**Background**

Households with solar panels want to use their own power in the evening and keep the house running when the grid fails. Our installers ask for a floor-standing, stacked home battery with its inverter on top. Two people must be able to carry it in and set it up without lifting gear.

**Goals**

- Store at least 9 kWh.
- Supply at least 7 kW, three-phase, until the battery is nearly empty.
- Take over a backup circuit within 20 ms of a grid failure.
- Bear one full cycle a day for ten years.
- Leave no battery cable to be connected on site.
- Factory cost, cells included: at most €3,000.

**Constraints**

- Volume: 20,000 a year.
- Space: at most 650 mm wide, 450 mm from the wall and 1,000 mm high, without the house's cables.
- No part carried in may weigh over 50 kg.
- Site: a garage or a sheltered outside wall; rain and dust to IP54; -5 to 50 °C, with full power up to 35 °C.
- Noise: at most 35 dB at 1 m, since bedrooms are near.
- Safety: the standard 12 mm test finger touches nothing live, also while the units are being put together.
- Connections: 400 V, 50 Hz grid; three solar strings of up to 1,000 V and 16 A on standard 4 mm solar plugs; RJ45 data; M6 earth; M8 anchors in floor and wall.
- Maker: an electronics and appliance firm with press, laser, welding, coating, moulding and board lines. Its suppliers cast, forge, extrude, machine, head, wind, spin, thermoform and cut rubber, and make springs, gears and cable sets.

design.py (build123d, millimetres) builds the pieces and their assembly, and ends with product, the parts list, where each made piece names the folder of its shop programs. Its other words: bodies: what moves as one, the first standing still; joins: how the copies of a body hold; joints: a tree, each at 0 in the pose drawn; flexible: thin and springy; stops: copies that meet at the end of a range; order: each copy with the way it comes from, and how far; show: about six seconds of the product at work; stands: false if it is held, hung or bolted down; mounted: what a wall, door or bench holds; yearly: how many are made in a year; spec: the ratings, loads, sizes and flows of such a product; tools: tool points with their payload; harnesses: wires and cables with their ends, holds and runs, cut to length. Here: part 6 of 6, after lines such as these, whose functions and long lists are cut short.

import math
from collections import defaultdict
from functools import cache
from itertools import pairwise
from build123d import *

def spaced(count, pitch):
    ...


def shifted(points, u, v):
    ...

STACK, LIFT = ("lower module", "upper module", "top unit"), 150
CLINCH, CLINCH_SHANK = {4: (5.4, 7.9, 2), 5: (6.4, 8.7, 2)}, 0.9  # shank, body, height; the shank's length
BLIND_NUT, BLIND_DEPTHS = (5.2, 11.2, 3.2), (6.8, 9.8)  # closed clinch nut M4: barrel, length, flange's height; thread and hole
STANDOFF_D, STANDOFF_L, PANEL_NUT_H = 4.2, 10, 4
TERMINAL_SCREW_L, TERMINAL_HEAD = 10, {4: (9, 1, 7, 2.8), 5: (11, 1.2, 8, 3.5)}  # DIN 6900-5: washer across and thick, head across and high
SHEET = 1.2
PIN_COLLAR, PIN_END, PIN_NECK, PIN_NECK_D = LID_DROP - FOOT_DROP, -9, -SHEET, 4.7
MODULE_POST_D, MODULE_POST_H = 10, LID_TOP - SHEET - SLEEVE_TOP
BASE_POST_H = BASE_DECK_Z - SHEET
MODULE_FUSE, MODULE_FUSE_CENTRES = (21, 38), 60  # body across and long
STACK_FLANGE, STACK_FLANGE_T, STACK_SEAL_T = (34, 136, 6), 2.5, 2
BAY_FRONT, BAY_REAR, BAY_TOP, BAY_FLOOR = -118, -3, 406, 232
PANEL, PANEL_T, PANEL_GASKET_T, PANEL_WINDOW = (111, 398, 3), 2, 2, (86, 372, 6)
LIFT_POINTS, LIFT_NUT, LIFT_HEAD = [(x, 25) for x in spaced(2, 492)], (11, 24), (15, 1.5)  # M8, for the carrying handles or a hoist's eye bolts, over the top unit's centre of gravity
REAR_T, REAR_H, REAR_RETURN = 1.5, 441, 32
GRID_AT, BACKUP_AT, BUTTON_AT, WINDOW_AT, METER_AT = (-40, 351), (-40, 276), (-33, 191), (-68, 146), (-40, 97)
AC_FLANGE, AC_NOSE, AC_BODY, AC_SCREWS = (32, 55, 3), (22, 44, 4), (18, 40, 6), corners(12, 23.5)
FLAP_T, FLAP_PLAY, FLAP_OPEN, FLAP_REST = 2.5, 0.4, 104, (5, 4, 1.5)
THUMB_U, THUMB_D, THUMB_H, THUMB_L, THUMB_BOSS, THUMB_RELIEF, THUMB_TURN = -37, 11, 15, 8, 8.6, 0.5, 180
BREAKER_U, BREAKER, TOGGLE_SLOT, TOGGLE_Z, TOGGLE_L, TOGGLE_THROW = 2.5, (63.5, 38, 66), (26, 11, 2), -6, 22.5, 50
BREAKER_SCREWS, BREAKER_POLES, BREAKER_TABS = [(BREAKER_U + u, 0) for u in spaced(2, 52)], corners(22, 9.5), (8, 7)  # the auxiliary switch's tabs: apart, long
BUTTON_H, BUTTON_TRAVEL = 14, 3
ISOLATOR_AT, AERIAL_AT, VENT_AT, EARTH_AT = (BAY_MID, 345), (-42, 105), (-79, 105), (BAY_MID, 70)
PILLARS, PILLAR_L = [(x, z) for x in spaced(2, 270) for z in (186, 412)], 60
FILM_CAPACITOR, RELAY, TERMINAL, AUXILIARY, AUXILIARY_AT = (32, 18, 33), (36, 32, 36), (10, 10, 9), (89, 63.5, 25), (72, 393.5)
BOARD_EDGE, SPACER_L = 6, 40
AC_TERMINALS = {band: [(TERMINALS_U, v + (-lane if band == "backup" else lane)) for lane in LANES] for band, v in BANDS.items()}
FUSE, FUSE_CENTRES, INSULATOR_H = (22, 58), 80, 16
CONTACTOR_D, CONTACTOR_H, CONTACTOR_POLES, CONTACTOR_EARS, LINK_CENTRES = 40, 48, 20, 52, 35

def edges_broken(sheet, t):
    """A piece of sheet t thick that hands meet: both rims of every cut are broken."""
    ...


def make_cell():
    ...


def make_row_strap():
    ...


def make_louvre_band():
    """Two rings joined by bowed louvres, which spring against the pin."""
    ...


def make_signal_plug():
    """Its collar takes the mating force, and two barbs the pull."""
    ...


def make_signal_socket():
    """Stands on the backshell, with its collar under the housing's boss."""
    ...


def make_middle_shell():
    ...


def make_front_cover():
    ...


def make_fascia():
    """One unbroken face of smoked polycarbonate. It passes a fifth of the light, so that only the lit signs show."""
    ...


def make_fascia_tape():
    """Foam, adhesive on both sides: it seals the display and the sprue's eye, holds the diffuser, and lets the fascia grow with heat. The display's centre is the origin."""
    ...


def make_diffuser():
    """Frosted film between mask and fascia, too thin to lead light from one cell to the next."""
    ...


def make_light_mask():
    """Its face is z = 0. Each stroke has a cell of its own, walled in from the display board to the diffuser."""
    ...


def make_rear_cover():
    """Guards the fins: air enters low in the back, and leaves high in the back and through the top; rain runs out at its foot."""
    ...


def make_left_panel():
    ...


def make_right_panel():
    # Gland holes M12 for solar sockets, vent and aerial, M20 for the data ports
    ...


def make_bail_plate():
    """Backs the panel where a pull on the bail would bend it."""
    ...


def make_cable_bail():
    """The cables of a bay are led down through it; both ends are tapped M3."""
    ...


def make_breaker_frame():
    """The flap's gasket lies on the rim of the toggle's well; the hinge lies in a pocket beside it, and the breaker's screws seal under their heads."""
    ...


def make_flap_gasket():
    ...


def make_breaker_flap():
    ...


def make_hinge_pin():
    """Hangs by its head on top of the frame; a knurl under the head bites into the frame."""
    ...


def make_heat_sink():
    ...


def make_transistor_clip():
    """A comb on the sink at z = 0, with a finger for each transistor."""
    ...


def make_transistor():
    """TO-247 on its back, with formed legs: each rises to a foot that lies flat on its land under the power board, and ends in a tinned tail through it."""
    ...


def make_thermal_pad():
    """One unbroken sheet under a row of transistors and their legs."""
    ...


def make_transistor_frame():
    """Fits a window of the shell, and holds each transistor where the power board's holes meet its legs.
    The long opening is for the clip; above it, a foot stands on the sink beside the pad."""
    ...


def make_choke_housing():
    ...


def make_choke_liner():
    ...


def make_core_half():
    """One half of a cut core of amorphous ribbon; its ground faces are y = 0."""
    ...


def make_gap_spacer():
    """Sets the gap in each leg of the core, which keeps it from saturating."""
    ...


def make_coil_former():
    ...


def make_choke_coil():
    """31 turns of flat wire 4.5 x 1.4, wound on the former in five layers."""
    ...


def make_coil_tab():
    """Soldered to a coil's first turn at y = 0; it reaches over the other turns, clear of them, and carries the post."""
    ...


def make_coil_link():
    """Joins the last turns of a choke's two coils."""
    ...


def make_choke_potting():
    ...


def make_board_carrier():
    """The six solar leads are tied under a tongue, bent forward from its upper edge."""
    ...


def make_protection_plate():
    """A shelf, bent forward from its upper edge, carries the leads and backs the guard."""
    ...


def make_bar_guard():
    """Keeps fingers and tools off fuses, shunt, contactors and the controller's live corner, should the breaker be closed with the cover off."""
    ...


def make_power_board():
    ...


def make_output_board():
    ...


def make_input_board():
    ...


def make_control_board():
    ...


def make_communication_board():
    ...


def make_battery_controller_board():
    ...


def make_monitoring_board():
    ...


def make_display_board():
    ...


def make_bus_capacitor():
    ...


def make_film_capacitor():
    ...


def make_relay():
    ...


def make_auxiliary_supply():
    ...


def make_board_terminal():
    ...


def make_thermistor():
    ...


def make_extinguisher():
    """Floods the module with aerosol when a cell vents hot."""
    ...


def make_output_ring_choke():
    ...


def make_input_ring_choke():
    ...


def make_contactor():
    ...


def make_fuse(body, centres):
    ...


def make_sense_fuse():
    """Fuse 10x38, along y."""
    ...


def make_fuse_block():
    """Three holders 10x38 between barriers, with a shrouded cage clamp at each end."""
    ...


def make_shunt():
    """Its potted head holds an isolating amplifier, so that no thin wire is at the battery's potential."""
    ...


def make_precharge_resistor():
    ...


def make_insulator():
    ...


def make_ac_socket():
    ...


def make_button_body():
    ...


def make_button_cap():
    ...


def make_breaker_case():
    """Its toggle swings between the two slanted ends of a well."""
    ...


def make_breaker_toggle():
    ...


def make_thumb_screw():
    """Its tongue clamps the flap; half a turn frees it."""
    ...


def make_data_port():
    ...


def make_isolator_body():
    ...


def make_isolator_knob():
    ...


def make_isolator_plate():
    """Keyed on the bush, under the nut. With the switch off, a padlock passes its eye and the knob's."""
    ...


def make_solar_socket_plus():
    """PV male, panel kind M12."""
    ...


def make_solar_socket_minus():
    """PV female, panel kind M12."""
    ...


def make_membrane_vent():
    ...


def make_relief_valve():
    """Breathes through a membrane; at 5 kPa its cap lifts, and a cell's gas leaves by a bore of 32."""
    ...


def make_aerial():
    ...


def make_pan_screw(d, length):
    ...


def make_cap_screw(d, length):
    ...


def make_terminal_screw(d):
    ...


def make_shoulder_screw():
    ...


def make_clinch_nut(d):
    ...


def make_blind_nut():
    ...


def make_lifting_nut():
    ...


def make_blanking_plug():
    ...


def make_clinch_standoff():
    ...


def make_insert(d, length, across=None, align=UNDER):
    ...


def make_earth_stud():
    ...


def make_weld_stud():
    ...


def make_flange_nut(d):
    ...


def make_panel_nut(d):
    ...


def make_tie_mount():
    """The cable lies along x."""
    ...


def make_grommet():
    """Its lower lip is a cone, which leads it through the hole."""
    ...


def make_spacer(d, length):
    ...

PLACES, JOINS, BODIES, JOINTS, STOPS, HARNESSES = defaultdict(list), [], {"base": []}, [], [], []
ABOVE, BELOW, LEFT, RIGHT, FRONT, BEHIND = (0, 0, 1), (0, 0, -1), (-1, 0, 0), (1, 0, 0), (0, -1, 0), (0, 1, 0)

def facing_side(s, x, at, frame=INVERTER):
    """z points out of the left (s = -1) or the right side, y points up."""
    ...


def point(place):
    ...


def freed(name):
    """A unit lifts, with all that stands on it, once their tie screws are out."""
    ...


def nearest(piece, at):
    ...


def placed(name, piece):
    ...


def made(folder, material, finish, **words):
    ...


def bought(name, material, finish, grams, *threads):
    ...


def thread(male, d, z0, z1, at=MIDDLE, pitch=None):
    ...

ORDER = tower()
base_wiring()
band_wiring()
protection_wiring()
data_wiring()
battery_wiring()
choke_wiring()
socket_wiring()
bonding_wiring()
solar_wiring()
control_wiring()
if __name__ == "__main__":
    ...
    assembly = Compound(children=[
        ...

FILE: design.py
        *placed("Middle shell", make_middle_shell()),  # Middle shell
        *placed("Front cover", make_front_cover()),  # Front cover
        *placed("Rear cover", edges_broken(make_rear_cover(), REAR_T)),  # Rear cover
        *placed("Fascia", make_fascia()),  # Fascia
        *placed("Fascia tape", make_fascia_tape()),  # Fascia tape
        *placed("Diffuser", make_diffuser()),  # Diffuser
        *placed("Light mask", make_light_mask()),  # Light mask
        *placed("Left panel", edges_broken(make_left_panel(), PANEL_T)),  # Left panel
        *placed("Right panel", edges_broken(make_right_panel(), PANEL_T)),  # Right panel
        *placed("Cable bail", make_cable_bail()),  # Cable bail
        *placed("Bail plate", make_bail_plate()),  # Bail plate
        *placed("Breaker frame", make_breaker_frame()),  # Breaker frame
        *placed("Flap gasket", make_flap_gasket()),  # Flap gasket
        *placed("Breaker flap", make_breaker_flap()),  # Breaker flap
        *placed("Hinge pin", make_hinge_pin()),  # Hinge pin
        *placed("Heat sink", make_heat_sink()),  # Heat sink
        *placed("Transistor clip", make_transistor_clip()),  # Transistor clip
        *placed("Thermal pad", make_thermal_pad()),  # Thermal pad
        *placed("Transistor frame", make_transistor_frame()),  # Transistor frame
        *placed("Choke housing", make_choke_housing()),  # Choke housing
        *placed("Choke liner", make_choke_liner()),  # Choke liner
        *placed("Core half", make_core_half()),  # Core half
        *placed("Gap spacer", make_gap_spacer()),  # Gap spacer
        *placed("Coil former", make_coil_former()),  # Coil former
        *placed("Choke coil", make_choke_coil()),  # Choke coil
        *placed("Coil tab", make_coil_tab()),  # Coil tab
        *placed("Coil link", make_coil_link()),  # Coil link
        *placed("Choke potting", make_choke_potting()),  # Choke potting
        *placed("Board carrier", make_board_carrier()),  # Board carrier
        *placed("Protection plate", make_protection_plate()),  # Protection plate
        *placed("Bar guard", make_bar_guard()),  # Bar guard
        *placed("Power board", make_power_board()),  # Power board
        *placed("Output board", make_output_board()),  # Output board
        *placed("Input board", make_input_board()),  # Input board
        *placed("Control board", make_control_board()),  # Control board
        *placed("Communication board", make_communication_board()),  # Communication board
        *placed("Battery controller board", make_battery_controller_board()),  # Battery controller board
        *placed("Monitoring board", make_monitoring_board()),  # Monitoring board
        *placed("Display board", make_display_board()),  # Display board
        *placed("Cell", make_cell()),  # Cell
        *placed("Row strap", make_row_strap()),  # Row strap
        *placed("Signal plug", make_signal_plug()),  # Signal plug
        *placed("Signal socket", make_signal_socket()),  # Signal socket
        *placed("Louvre band", make_louvre_band()),  # Louvre band
        *placed("Thermistor", make_thermistor()),  # Thermistor
        *placed("Extinguisher", make_extinguisher()),  # Extinguisher
        *placed("Tie mount", make_tie_mount()),  # Tie mount
        *placed("Grommet", make_grommet()),  # Grommet
        *placed("Transistor", make_transistor()),  # Transistor
        *placed("Battery transistor", make_transistor()),  # Battery transistor
        *placed("Boost diode", make_transistor()),  # Boost diode
        *placed("Auxiliary supply", make_auxiliary_supply()),  # Auxiliary supply
        *placed("Board terminal", make_board_terminal()),  # Board terminal
        *placed("Bus capacitor", make_bus_capacitor()),  # Bus capacitor
        *placed("Film capacitor", make_film_capacitor()),  # Film capacitor
        *placed("Relay", make_relay()),  # Relay
        *placed("Output ring choke", make_output_ring_choke()),  # Output ring choke
        *placed("Input ring choke", make_input_ring_choke()),  # Input ring choke
        *placed("Contactor", make_contactor()),  # Contactor
        *placed("Fuse", make_fuse(FUSE, FUSE_CENTRES)),  # Fuse
        *placed("Module fuse", make_fuse(MODULE_FUSE, MODULE_FUSE_CENTRES)),  # Module fuse
        *placed("Sense fuse", make_sense_fuse()),  # Sense fuse
        *placed("Fuse block", make_fuse_block()),  # Fuse block
        *placed("Shunt", make_shunt()),  # Shunt
        *placed("Precharge resistor", make_precharge_resistor()),  # Precharge resistor
        *placed("Insulator", make_insulator()),  # Insulator
        *placed("Grid socket", make_ac_socket()),  # Grid socket
        *placed("Backup socket", make_ac_socket()),  # Backup socket
        *placed("Start button body", make_button_body()),  # Start button body
        *placed("Start button cap", make_button_cap()),  # Start button cap
        *placed("Breaker case", make_breaker_case()),  # Breaker case
        *placed("Breaker toggle", make_breaker_toggle()),  # Breaker toggle
        *placed("Thumb screw", make_thumb_screw()),  # Thumb screw
        *placed("Data port", make_data_port()),  # Data port
        *placed("Isolator body", make_isolator_body()),  # Isolator body
        *placed("Isolator knob", make_isolator_knob()),  # Isolator knob
        *placed("Isolator plate", make_isolator_plate()),  # Isolator plate
        *placed("Solar socket plus", make_solar_socket_plus()),  # Solar socket plus
        *placed("Solar socket minus", make_solar_socket_minus()),  # Solar socket minus
        *placed("Membrane vent", make_membrane_vent()),  # Membrane vent
        *placed("Relief valve", make_relief_valve()),  # Relief valve
        *placed("Aerial", make_aerial()),  # Aerial
        *placed("Screw M3x6", make_pan_screw(3, 6)),  # Screw M3x6
        *placed("Screw M3x8", make_pan_screw(3, 8)),  # Screw M3x8
        *placed("Sealing screw M3x10", make_pan_screw(3, 10)),  # Sealing screw M3x10
        *placed("Sealing screw M4x8", make_pan_screw(4, 8)),  # Sealing screw M4x8
        *placed("Screw M4x8", make_pan_screw(4, 8)),  # Screw M4x8
        *placed("Screw M5x8", make_pan_screw(5, 8)),  # Screw M5x8
        *placed("Screw M5x12", make_pan_screw(5, 12)),  # Screw M5x12
        *placed("Screw M5x16", make_pan_screw(5, 16)),  # Screw M5x16
        *placed("Tie screw", make_pan_screw(4, 10)),  # Tie screw
        *placed("Cover screw", make_pan_screw(2.9, 9.5)),  # Cover screw
        *placed("Cover bolt", make_cap_screw(4, 40)),  # Cover bolt
        *placed("Pack bolt", make_cap_screw(6, 120)),  # Pack bolt
        *placed("Clip screw", make_cap_screw(4, 8)),  # Clip screw
        *placed("Terminal screw", make_terminal_screw(5)),  # Terminal screw
        *placed("Post screw", make_terminal_screw(4)),  # Post screw
        *placed("Shoulder screw", make_shoulder_screw()),  # Shoulder screw
        *placed("Clinch nut M4", make_clinch_nut(4)),  # Clinch nut M4
        *placed("Clinch nut M5", make_clinch_nut(5)),  # Clinch nut M5
        *placed("Blind nut", make_blind_nut()),  # Blind nut
        *placed("Lifting nut", make_lifting_nut()),  # Lifting nut
        *placed("Blanking plug", make_blanking_plug()),  # Blanking plug
        *placed("Clinch standoff", make_clinch_standoff()),  # Clinch standoff
        *placed("Insert M4", make_insert(4, 6)),  # Insert M4
        *placed("Earth stud", make_earth_stud()),  # Earth stud
        *placed("Weld stud", make_weld_stud()),  # Weld stud
        *placed("Flange nut M5", make_flange_nut(5)),  # Flange nut M5
        *placed("Earth nut", make_flange_nut(6)),  # Earth nut
        *placed("Panel nut M12", make_panel_nut(12)),  # Panel nut M12
        *placed("Panel nut M16", make_panel_nut(16)),  # Panel nut M16
        *placed("Panel nut M20", make_panel_nut(20)),  # Panel nut M20
        *placed("Panel nut M22", make_panel_nut(22)),  # Panel nut M22
        *placed("Panel nut M40", make_panel_nut(40)),  # Panel nut M40
        *placed("Pillar", make_spacer(4, PILLAR_L)),  # Pillar
        *placed("Spacer", make_spacer(3, SPACER_L)),  # Spacer
    ])

STEEL, GALVANISED, STAINLESS, HEADING = "steel DC01", "galvanised steel DX51D", "stainless steel 304", "cold-heading steel C10C"
ALUMINIUM, CAST, COPPER, HARD_COPPER = "aluminium 5052-H32", "aluminium A380", "copper ETP", "copper CuCr1Zr"
SPONGE = "foam"  # closed-cell silicone foam; soft EPDM foam for the stack's and the band's gaskets
WHITE, BLACK, ARAMID = "#f2f2f2 paint", "black plastic", "#d9c9a0 plastic"
BUTTON_UNIT = "panel push button 22 mm, momentary, raised bezel, ring lamp 12 V, 5 A, IP65"
BREAKER_UNIT = "panel circuit breaker, hydraulic-magnetic, 2-pole 63 A 1000 V DC 6 kA, cage clamps 25 mm2, auxiliary switch"
ISOLATOR_UNIT = "rotary DC isolator switch 6-pole 1000 V 25 A, single hole M16 with two flats, padlockable"

product = {
    "name": "Stacked home battery storage with hybrid inverter, 10 kWh, 10 kW",
    "yearly": 20000,
    "pieces": {
        "Base wall": made("base_wall", STEEL, WHITE),
        "Base back": made("base_back", STEEL, WHITE),
        "Base pan": made("base_pan", STEEL, WHITE),
        "Base deck": made("base_deck", STEEL, WHITE),
        "Module wall": made("module_wall", STEEL, WHITE),
        "Module back": made("module_back", STEEL, WHITE),
        "Floor pan": made("floor_pan", STEEL, WHITE),
        "Rim frame": made("rim_frame", STEEL, WHITE),
        "Module lid": made("module_lid", STEEL, WHITE),
        "Handle saddle": made("handle_saddle", STEEL, WHITE),
        "Lead bridge": made("lead_bridge", STEEL, WHITE),
        "Band wall": made("band_wall", STEEL, WHITE),
        "Band back": made("band_back", STEEL, WHITE),
        "Tie strip": made("tie_strip", STEEL, WHITE),
        "Wall bracket": made("wall_bracket", STEEL, WHITE),
        "Base post": made("base_post", HEADING, WHITE, threads=thread(False, 6, 0, BASE_POST_H)),
        "Module post": made("module_post", "mild steel S235", WHITE, threads=thread(False, 6, MODULE_POST_H, MODULE_POST_H - 10)),
        "Lid stiffener": made("lid_stiffener", STEEL, WHITE),
        "Lid stop": made("lid_stop", ALUMINIUM, "aluminium"),
        "Bridge cup": made("bridge_cup", "PC V0", BLACK),
        "Locating pin": made("locating_pin", HEADING, "zinc steel", threads=thread(True, 6, PIN_NECK, PIN_END)),
        "Locating sleeve": made("locating_sleeve", HEADING, WHITE),
        "Pack rail": made("pack_rail", "mild steel S235", WHITE),
        "Carry handle": made("carry_handle", STAINLESS, "stainless steel"),
        "Handle grip": made("handle_grip", "PP", BLACK),
        "Plug guard": made("plug_guard", "mild steel S235", WHITE),
        "Board bracket": made("board_bracket", GALVANISED, "zinc steel"),
        "Band deck": made("band_deck", GALVANISED, "zinc steel"),
        "Lid gasket": made("lid_gasket", SPONGE, "dark grey rubber"),
        "Connector seal": made("connector_seal", SPONGE, "dark grey rubber"),
        "Cover gasket": made("cover_gasket", SPONGE, "dark grey rubber"),
        "Panel gasket": made("panel_gasket", SPONGE, "dark grey rubber"),
        "Sink gasket": made("sink_gasket", SPONGE, "dark grey rubber"),
        "Choke gasket": made("choke_gasket", SPONGE, "dark grey rubber"),
        "Stack gasket": made("stack_gasket", SPONGE, "black rubber"),
        "Band gasket": made("band_gasket", SPONGE, "black rubber"),
        "Contact shield": made("contact_shield", "PC V0", BLACK),
        "Cell pad": made("cell_pad", SPONGE, "dark grey rubber"),
        "End insulator": made("end_insulator", "PC V0", BLACK),
        "Busbar cover": made("busbar_cover", "PC V0", "clear"),
        "End plate": made("end_plate", "aluminium 6063-T6", "aluminium"),
        "Cell tray": made("cell_tray", "PC-ABS V0", "light grey plastic"),
        "Busbar carrier": made("busbar_carrier", "PC-ABS V0", "light grey plastic"),
        "Cell link": made("cell_link", "aluminium 1350", "aluminium"),
        "Terminal bar": made("terminal_bar", "aluminium 6101-T6", "nickel"),
        "Row link": made("row_link", COPPER, "tin"),
        "Bridge bar": made("bridge_bar", COPPER, "tin"),
        "Plus lead": made("plus_lead", COPPER, "tin"),
        "Minus lead": made("minus_lead", COPPER, "tin"),
        "Fuse lead": made("fuse_lead", COPPER, "tin"),
        "Through bar": made("through_bar", COPPER, "tin"),
        "Earth strap": made("earth_strap", COPPER, "tin"),
        "Plus feed": made("plus_feed", COPPER, "tin"),
        "Minus feed": made("minus_feed", COPPER, "tin"),
        "Contactor link": made("contactor_link", COPPER, "tin"),
        "Choke post": made("choke_post", COPPER, "tin"),
        "Socket housing": made("socket_housing", "PBT-GF30 V0", BLACK),
        "Socket backshell": made("socket_backshell", "PBT-GF30 V0", BLACK),
        "Plug housing": made("plug_housing", "PBT-GF30 V0", BLACK),
        "Power pin": made("power_pin", HARD_COPPER, "silver"),
        "Pin cap": made("pin_cap", "PBT-GF30 V0", BLACK),
        "Earth pin": made("earth_pin", HARD_COPPER, "silver"),
        "Socket contact": made("socket_contact", HARD_COPPER, "silver"),
        "Middle shell": made("middle_shell", CAST, WHITE),
        "Front cover": made("front_cover", CAST, WHITE),
        "Rear cover": made("rear_cover", ALUMINIUM, WHITE),
        "Fascia": made("fascia", "PC", "#5c5c5e plastic"),
        "Fascia tape": made("fascia_tape", "foam", "black rubber"),  # acrylic foam tape
        "Diffuser": made("diffuser", "PC", "clear"),
        "Light mask": made("light_mask", "PC-ABS V0", BLACK),
        "Left panel": made("left_panel", ALUMINIUM, WHITE),
        "Right panel": made("right_panel", ALUMINIUM, WHITE),
        "Cable bail": made("cable_bail", STAINLESS, "stainless steel"),
        "Bail plate": made("bail_plate", GALVANISED, "zinc steel"),
        "Breaker frame": made("breaker_frame", "PC V0", BLACK),
        "Flap gasket": made("flap_gasket", SPONGE, "black rubber"),
        "Breaker flap": made("breaker_flap", "PC V0", "clear"),
        "Hinge pin": made("hinge_pin", STAINLESS, "stainless steel"),
        "Heat sink": made("heat_sink", "aluminium 6063-T6", "aluminium"),
        "Transistor clip": made("transistor_clip", "stainless spring steel 301", "stainless steel", flexible=True),
        "Thermal pad": made("thermal_pad", "silicone", "grey rubber"),  # filled with boron nitride, on glass cloth: 5 W/m K, 6 kV
        "Transistor frame": made("transistor_frame", "PBT-GF30 V0", BLACK),
        "Choke housing": made("choke_housing", CAST, WHITE),
        "Choke liner": made("choke_liner", "silicone", "grey rubber"),
        "Core half": made("core_half", "amorphous iron ribbon", "steel"),
        "Gap spacer": made("gap_spacer", "aramid paper", ARAMID),
        "Coil former": made("coil_former", "insulation winding", ARAMID),
        "Choke coil": made("choke_coil", "copper winding", "copper"),
        "Coil tab": made("coil_tab", COPPER, "tin"),
        "Coil link": made("coil_link", COPPER, "tin"),
        "Choke potting": made("choke_potting", "silicone", "grey rubber"),
        "Board carrier": made("board_carrier", ALUMINIUM, "aluminium"),
        "Protection plate": made("protection_plate", ALUMINIUM, "aluminium"),
        "Bar guard": made("bar_guard", "PC V0", "clear"),
        "Power board": made("power_board", "FR4", "green plastic"),
        "Output board": made("output_board", "FR4", "green plastic"),
        "Input board": made("input_board", "FR4", "green plastic"),
        "Control board": made("control_board", "FR4", "green plastic"),
        "Communication board": made("communication_board", "FR4", "green plastic"),
        "Battery controller board": made("battery_controller_board", "FR4", "green plastic"),
        "Monitoring board": made("monitoring_board", "FR4", "green plastic"),
        "Display board": made("display_board", "FR4", "green plastic"),
        "Cell": bought("prismatic lithium iron phosphate cell 3.2 V 50 Ah, 148 x 26.5 x 127", "aluminium", "blue plastic", 980),
        "Row strap": {**bought("strapping band 16 x 0.5, stainless, film sleeved", STAINLESS, "stainless steel", 75), "flexible": True},
        "Signal plug": bought("signal insert 12 pins, 2.54 pitch, 2 A", "PBT-GF30 V0", BLACK, 3),
        "Signal socket": bought("signal insert 12 sockets, 2.54 pitch, 2 A", "PBT-GF30 V0", BLACK, 6),
        "Louvre band": {**bought("louvre contact band for a 6 mm pin, 7 long, silver plated, 100 A", "beryllium copper", "silver", 0.2), "flexible": True},
        "Thermistor": bought("NTC thermistor 10 kilohm, insulated surface probe 4 x 10 x 2.5 with PTFE leads", "epoxy moulding compound", BLACK, 0.3),
        "Extinguisher": bought("aerosol fire extinguisher for battery packs, 10 g charge, self-triggering, 68 x 46 x 12, self-adhesive", STAINLESS, "stainless steel", 95),
        "Tie mount": bought("self-adhesive cable tie mount 19 x 19", "PA6", "white plastic", 0.8),
        "Grommet": bought("rubber grommet for a 20 mm hole, 20 x 15, 1.5 mm panel", "rubber", "black rubber", 1.9),
        "Transistor": bought("IGBT with diode, TO-247, 1200 V 75 A, 9 W lost", "epoxy moulding compound", BLACK, 6),
        "Battery transistor": bought("silicon carbide MOSFET, TO-247, 1200 V 21 milliohm, 8 W lost", "epoxy moulding compound", BLACK, 6),  # a leg's mean; its upper one takes 18 W in charging
        "Boost diode": bought("silicon carbide Schottky diode, TO-247, 1200 V 40 A, 5 W lost", "epoxy moulding compound", BLACK, 6),
        "Auxiliary supply": bought("potted DC converter module, 150 to 1200 V in, 12 V 40 W out, 4 kV, 89 x 63.5 x 25, 4 W lost", "PBT-GF30 V0", BLACK, 210),
        "Board terminal": bought("solder-in screw terminal block M5, 10 x 10 x 9, tinned brass, 85 A", "brass", "tin", 6, thread(False, 5, 0, TERMINAL[2])),
        "Bus capacitor": bought("snap-in electrolytic capacitor 470 uF 550 V, 35 x 55", "aluminium", "#5a2a2a plastic", 70),
        "Film capacitor": bought("film capacitor 8 uF 1100 V DC, 350 V AC, 18 x 32 x 33", "PBT-GF30 V0", "#3c8fc8 plastic", 24),
        "Relay": bought("board power relay 2-pole 35 A 400 V AC, coil 12 V", "PBT-GF30 V0", BLACK, 70),
        "Output ring choke": bought("common-mode choke 4 x 1 mH 25 A, 52 x 30", "copper", "copper", 190),
        "Input ring choke": bought("common-mode choke 2 x 1 mH 20 A, 34 x 20", "copper", "copper", 55),
        "Contactor": bought("sealed DC contactor 100 A 750 V, coil 12 V 3 W", "PA6-GF30 V0", BLACK, 180,
                            thread(False, 5, CONTACTOR_H, CONTACTOR_H - 10, [(x, 0) for x in spaced(2, CONTACTOR_POLES)])),
        "Fuse": bought("bolted DC fuse 80 A 1000 V 20 kA, 22 x 58, centres 80", "ceramic", "white plastic", 75),
        "Module fuse": bought("bolted DC fuse 100 A 500 V 20 kA, 21 x 38, centres 60", "ceramic", "white plastic", 50),
        "Sense fuse": bought("DC cartridge fuse 10 x 38, 2 A 1000 V 30 kA", "ceramic", "white plastic", 8),
        "Fuse block": bought("fuse holder 3-pole for 10 x 38, sprung clips, barriers, cage clamps 10 mm2, 30 A 1000 V DC, screw mount", "PBT-GF30 V0", "light grey plastic", 85),
        "Shunt": bought("current shunt 100 A 0.25 milliohm, centres 80, with isolating amplifier, reinforced for 1000 V, 3.3 V supply", "manganin copper alloy", "copper", 30),
        "Precharge resistor": bought("aluminium-clad PTC charging resistor 100 ohm 850 V DC, self-limiting on a short circuit", "aluminium", "brass", 32),
        "Insulator": bought("busbar insulator 16 high M5, male-female", "BMC", "red plastic", 10, thread(True, 5, 0, -6), thread(False, 5, INSULATOR_H, INSULATOR_H - 6.5)),
        "Grid socket": bought("AC panel socket 5-pole 32 A 400 V IP65, key A", "PA6-GF30 V0", BLACK, 55, thread(False, 3, 0, 7, AC_SCREWS)),
        "Backup socket": bought("AC panel socket 5-pole 32 A 400 V IP65, key B", "PA6-GF30 V0", "#2c3480 plastic", 55, thread(False, 3, 0, 7, AC_SCREWS)),
        "Start button body": bought(BUTTON_UNIT, "PA6", BLACK, 22, thread(True, 22, 0, -10)),
        "Start button cap": bought(BUTTON_UNIT, STAINLESS, "stainless steel", 5),
        "Breaker case": bought(BREAKER_UNIT, "BMC", BLACK, 260, thread(False, 3, 0, -6, shifted(BREAKER_SCREWS, -BREAKER_U, 0))),
        "Breaker toggle": bought(BREAKER_UNIT, "PA6-GF30 V0", "light grey plastic", 3),
        "Thumb screw": bought("turn-button thumb screw M4 x 8, fluted knob 11 x 15", STAINLESS, BLACK, 4, thread(True, 4, 0, -THUMB_L)),
        "Data port": bought("RJ45 panel coupler M20 with cap, IP67", "PA6", BLACK, 16, thread(True, 20, 0, -16)),
        "Isolator body": bought(ISOLATOR_UNIT, "PA6-GF30 V0", "grey plastic", 170, thread(True, 16, -PANEL_T, 7)),
        "Isolator knob": bought(ISOLATOR_UNIT, "PA6", BLACK, 16),
        "Isolator plate": bought(ISOLATOR_UNIT, STAINLESS, "stainless steel", 27),
        "Solar socket plus": bought("PV male panel connector M12, 4 mm, 1000 V 30 A", "PC V0", BLACK, 10, thread(True, 12, 0, -14)),
        "Solar socket minus": bought("PV female panel connector M12, 4 mm, 1000 V 30 A", "PC V0", BLACK, 10, thread(True, 12, 0, -14)),
        "Membrane vent": bought("membrane vent M12 x 1.5, IP68", "PA6", BLACK, 3, thread(True, 12, 0, -10)),
        "Relief valve": bought("battery pack pressure relief vent M40 x 1.5 with breather membrane, opens at 5 kPa, IP67", "PA6-GF30 V0", BLACK, 28, thread(True, 40, 0, -10)),
        "Aerial": bought("stub aerial 2.4 GHz, screw mount M12, IP67", "ASA", BLACK, 9, thread(True, 12, 0, -10)),
        "Screw M3x6": {"bought": "ISO7045 M3x6"},
        "Screw M3x8": {"bought": "ISO7045 M3x8"},
        "Sealing screw M3x10": bought("pan head sealing screw M3 x 10, A2, silicone O-ring under the head", STAINLESS, "stainless steel", 0.9, thread(True, 3, 0, -10)),
        "Sealing screw M4x8": bought("pan head sealing screw M4 x 8, A2, silicone O-ring under the head", STAINLESS, "stainless steel", 1.7, thread(True, 4, 0, -8)),
        "Screw M4x8": {"bought": "ISO7045 M4x8", "finish": "stainless steel"},
        "Screw M5x8": {"bought": "ISO7045 M5x8", "finish": "stainless steel"},
        "Screw M5x12": {"bought": "ISO7045 M5x12"},
        "Screw M5x16": {"bought": "ISO7045 M5x16"},
        "Tie screw": {"bought": "ISO7045 M4x10", "finish": "stainless steel"},
        "Cover screw": {"bought": "TAPPING 2.9x9.5"},
        "Cover bolt": bought("socket cap sealing screw M4 x 40, A2, silicone O-ring under the head", STAINLESS, "stainless steel", 4.5, thread(True, 4, -20, -40)),
        "Clip screw": {"bought": "ISO4762 M4x8"},
        "Pack bolt": {"bought": "ISO4762 M6x120"},
        "Terminal screw": bought("hexagon screw M5 x 10 with captive conical washer, DIN 6900-5", "bolt steel 23MnB4", "zinc steel", 3.5, thread(True, 5, 0, TERMINAL_HEAD[5][1] - TERMINAL_SCREW_L)),
        "Post screw": bought("hexagon screw M4 x 10 with captive conical washer, DIN 6900-5", "bolt steel 23MnB4", "zinc steel", 2.1, thread(True, 4, 0, TERMINAL_HEAD[4][1] - TERMINAL_SCREW_L)),
        "Shoulder screw": bought("float-mount shoulder screw M4, shoulder 5 x 3.2", STAINLESS, "stainless steel", 2.8, thread(True, 4, -SHEET - STACK_SEAL_T, -SHEET - STACK_SEAL_T - 6)),
        "Clinch nut M4": {"bought": "CLINCH M4"},
        "Clinch nut M5": {"bought": "CLINCH M5"},
        "Blind nut": bought("blind self-clinching nut M4, closed end, for a 5.4 hole", "steel, class 8", "zinc steel", 1.5, thread(False, 4, -CLINCH_SHANK, BLIND_DEPTHS[0] - CLINCH_SHANK)),
        "Lifting nut": bought("blind rivet nut M8, closed end, flat head with seal, sheet 3-6, A2", STAINLESS, "stainless steel", 10, thread(False, 8, LIFT_HEAD[1], -18, pitch=1.25)),
        "Blanking plug": bought("slotted screw plug M8 x 10, nylon", "PA6", "white plastic", 0.9, thread(True, 8, 0, -10, pitch=1.25)),
        "Clinch standoff": {"bought": "STANDOFF M3x10"},
        "Insert M4": {"bought": "INSERT M4x6"},
        "Earth stud": {"bought": "STUD M6x16"},
        "Weld stud": bought("weld stud M5 x 10, ISO 13918 PT, steel 4.8, copper plated", "mild steel S235", "copper plated steel", 1.4, thread(True, 5, 1, 10)),
        "Flange nut M5": bought("serrated flange nut M5, class 8, zinc plated, DIN 6923", "steel, class 8", "zinc steel", 2.1, thread(False, 5, 0, 5)),
        "Earth nut": bought("serrated flange nut M6, class 8, zinc plated, DIN 6923", "steel, class 8", "zinc steel", 3.8, thread(False, 6, 0, 6)),

        "Panel nut M12": bought("panel nut M12 x 1.5", "PA6-GF30", BLACK, 0.6, thread(False, 12, 0, PANEL_NUT_H)),
        "Panel nut M16": bought("panel nut M16 x 1.5", "PA6-GF30", BLACK, 0.8, thread(False, 16, 0, PANEL_NUT_H)),
        "Panel nut M20": bought("panel nut M20 x 1.5", "PA6-GF30", BLACK, 1, thread(False, 20, 0, PANEL_NUT_H)),
        "Panel nut M22": bought("panel nut M22 x 1.5", "PA6-GF30", BLACK, 1.1, thread(False, 22, 0, PANEL_NUT_H)),
        "Panel nut M40": bought("panel nut M40 x 1.5", "PA6-GF30", BLACK, 2.4, thread(False, 40, 0, PANEL_NUT_H)),
        "Pillar": bought("male-female hexagon standoff M4 x 60 + 6, 7 across flats, brass", "brass", "brass", 21, thread(True, 4, -1.05, -6), thread(False, 4, PILLAR_L, PILLAR_L - 8)),
        "Spacer": bought("male-female hexagon standoff M3 x 40 + 6, 5.5 across flats, brass", "brass", "brass", 8.9, thread(True, 3, -0.75, -6), thread(False, 3, SPACER_L, SPACER_L - 6)),
    },
    "bodies": BODIES,
    # Glued gaskets, pads and tie mounts are self-adhesive. Pressed nuts, studs and standoffs in sheet are clinched, and inserts in plastic are set hot
    "joins": JOINS,
    "joints": sorted(JOINTS, key=lambda joint: joint["name"] not in STACK),
    "stops": STOPS,
    # Supplies and what they feed
    #   Battery, 204.8 V, 50 A: cells, a 100 A fuse in each module, stack connectors, 16 mm2 to the breaker and on; plus by the 80 A fuse, minus by the shunt,
    #     each by its contactor and a bar to the power board. Pack plus, pack minus and the link each have a 2 A fuse for the thin sense and precharge wires.
    #   Solar, 3 x 1000 V, 16 A: solar sockets, isolator, input board, boost chokes on the power board; 4 mm2, and 10 mm2 for the common minus.
    #   Grid and backup, 400 V, 22 A: bridge chokes on the power board, relays of the output board, the two AC sockets; 6 mm2. Their breakers are in the house's board.
    #     Two ranks of relays part the bridge from the backup port, and two more that port from the grid, which feeds it while the bridge is off. Off the grid, a relay bonds the backup neutral to earth.
    #   Earth, 6 mm2: both AC sockets to the board carrier; on to the right panel's stud and down the stack, and to shell, left panel and front cover.
    #   12 V, 3 A, from the auxiliary supply: upper ribbon to the control board; ribbons to gate drivers and relays; bus leads to communication, display and contactors.
    #   12 V standby, from the battery on the battery controller: starts the tower without grid or sun. 12 V from the grid, on the output board: starts it with a flat battery.
    #   Inputs: start button, shunt and the breaker's auxiliary switch to the battery controller; the sink's thermistor to the power board;
    #     cell taps and thermistors to the monitoring boards, and on through the signal inserts.
    "harnesses": HARNESSES,
    # A terminal's screw or nut may stand before the lead that it clamps; it is tightened once the lug is under it
    "order": ORDER,
    "show": [
        {"light": True, "seconds": 0.5},
        {"move": {"solar isolator": 90, "start button": BUTTON_TRAVEL, "thumb screw": THUMB_TURN}, "seconds": 0.8},
        {"move": {"breaker flap": FLAP_OPEN, "start button": 0}, "seconds": 0.6},
        {"move": {"breaker toggle": TOGGLE_THROW, **freed("upper module")}, "seconds": 0.8},
        {"move": {"top unit": LIFT}, "seconds": 1.2},
        {"move": {"upper module left handle": 90, "upper module right handle": 90}, "seconds": 0.7},
        {"move": {"upper module": LIFT}, "seconds": 1.2},
    ],
    "stands": False,
    "mounted": ["Base pan-1"],  # four floor anchors; the wall brackets are anchored too, and freed before the top unit is lifted
    "spec": {
        "grams": 129000,
        "size": [550, 396, 874],  # over tie screws, pod and wall brackets
        "volts": 400, "amps": 50, "hz": 50, "ka": 4.5, "watts": 10000, "watts_lost": 300,
        "cooling": "natural convection", "ip": "IP55", "celsius": [-10, 55],
        "mates": [["Solar socket plus-1", "PV male"], ["Solar socket minus-1", "PV female"], [nearest("Earth stud", (BAY_FLOOR, *EARTH_AT)), "stud M6"],
                  ["Left panel-1", "22 mm hole", point(facing_side(-1, BAY_FLOOR, BUTTON_AT)), LEFT],
                  ["Left panel-1", "gland hole M20", point(facing_side(-1, BAY_FLOOR, METER_AT)), LEFT],
                  ["Right panel-1", "gland hole M12", point(facing_side(1, BAY_FLOOR, VENT_AT)), RIGHT]],
        # A module comes off by both its handles, once the units above it and both its tie screws are off
        "swap": {"pull": ABOVE, "grip": "Carry handle-3", "release": "upper module left tie screw", "live": False, "tools": True},
    },
}
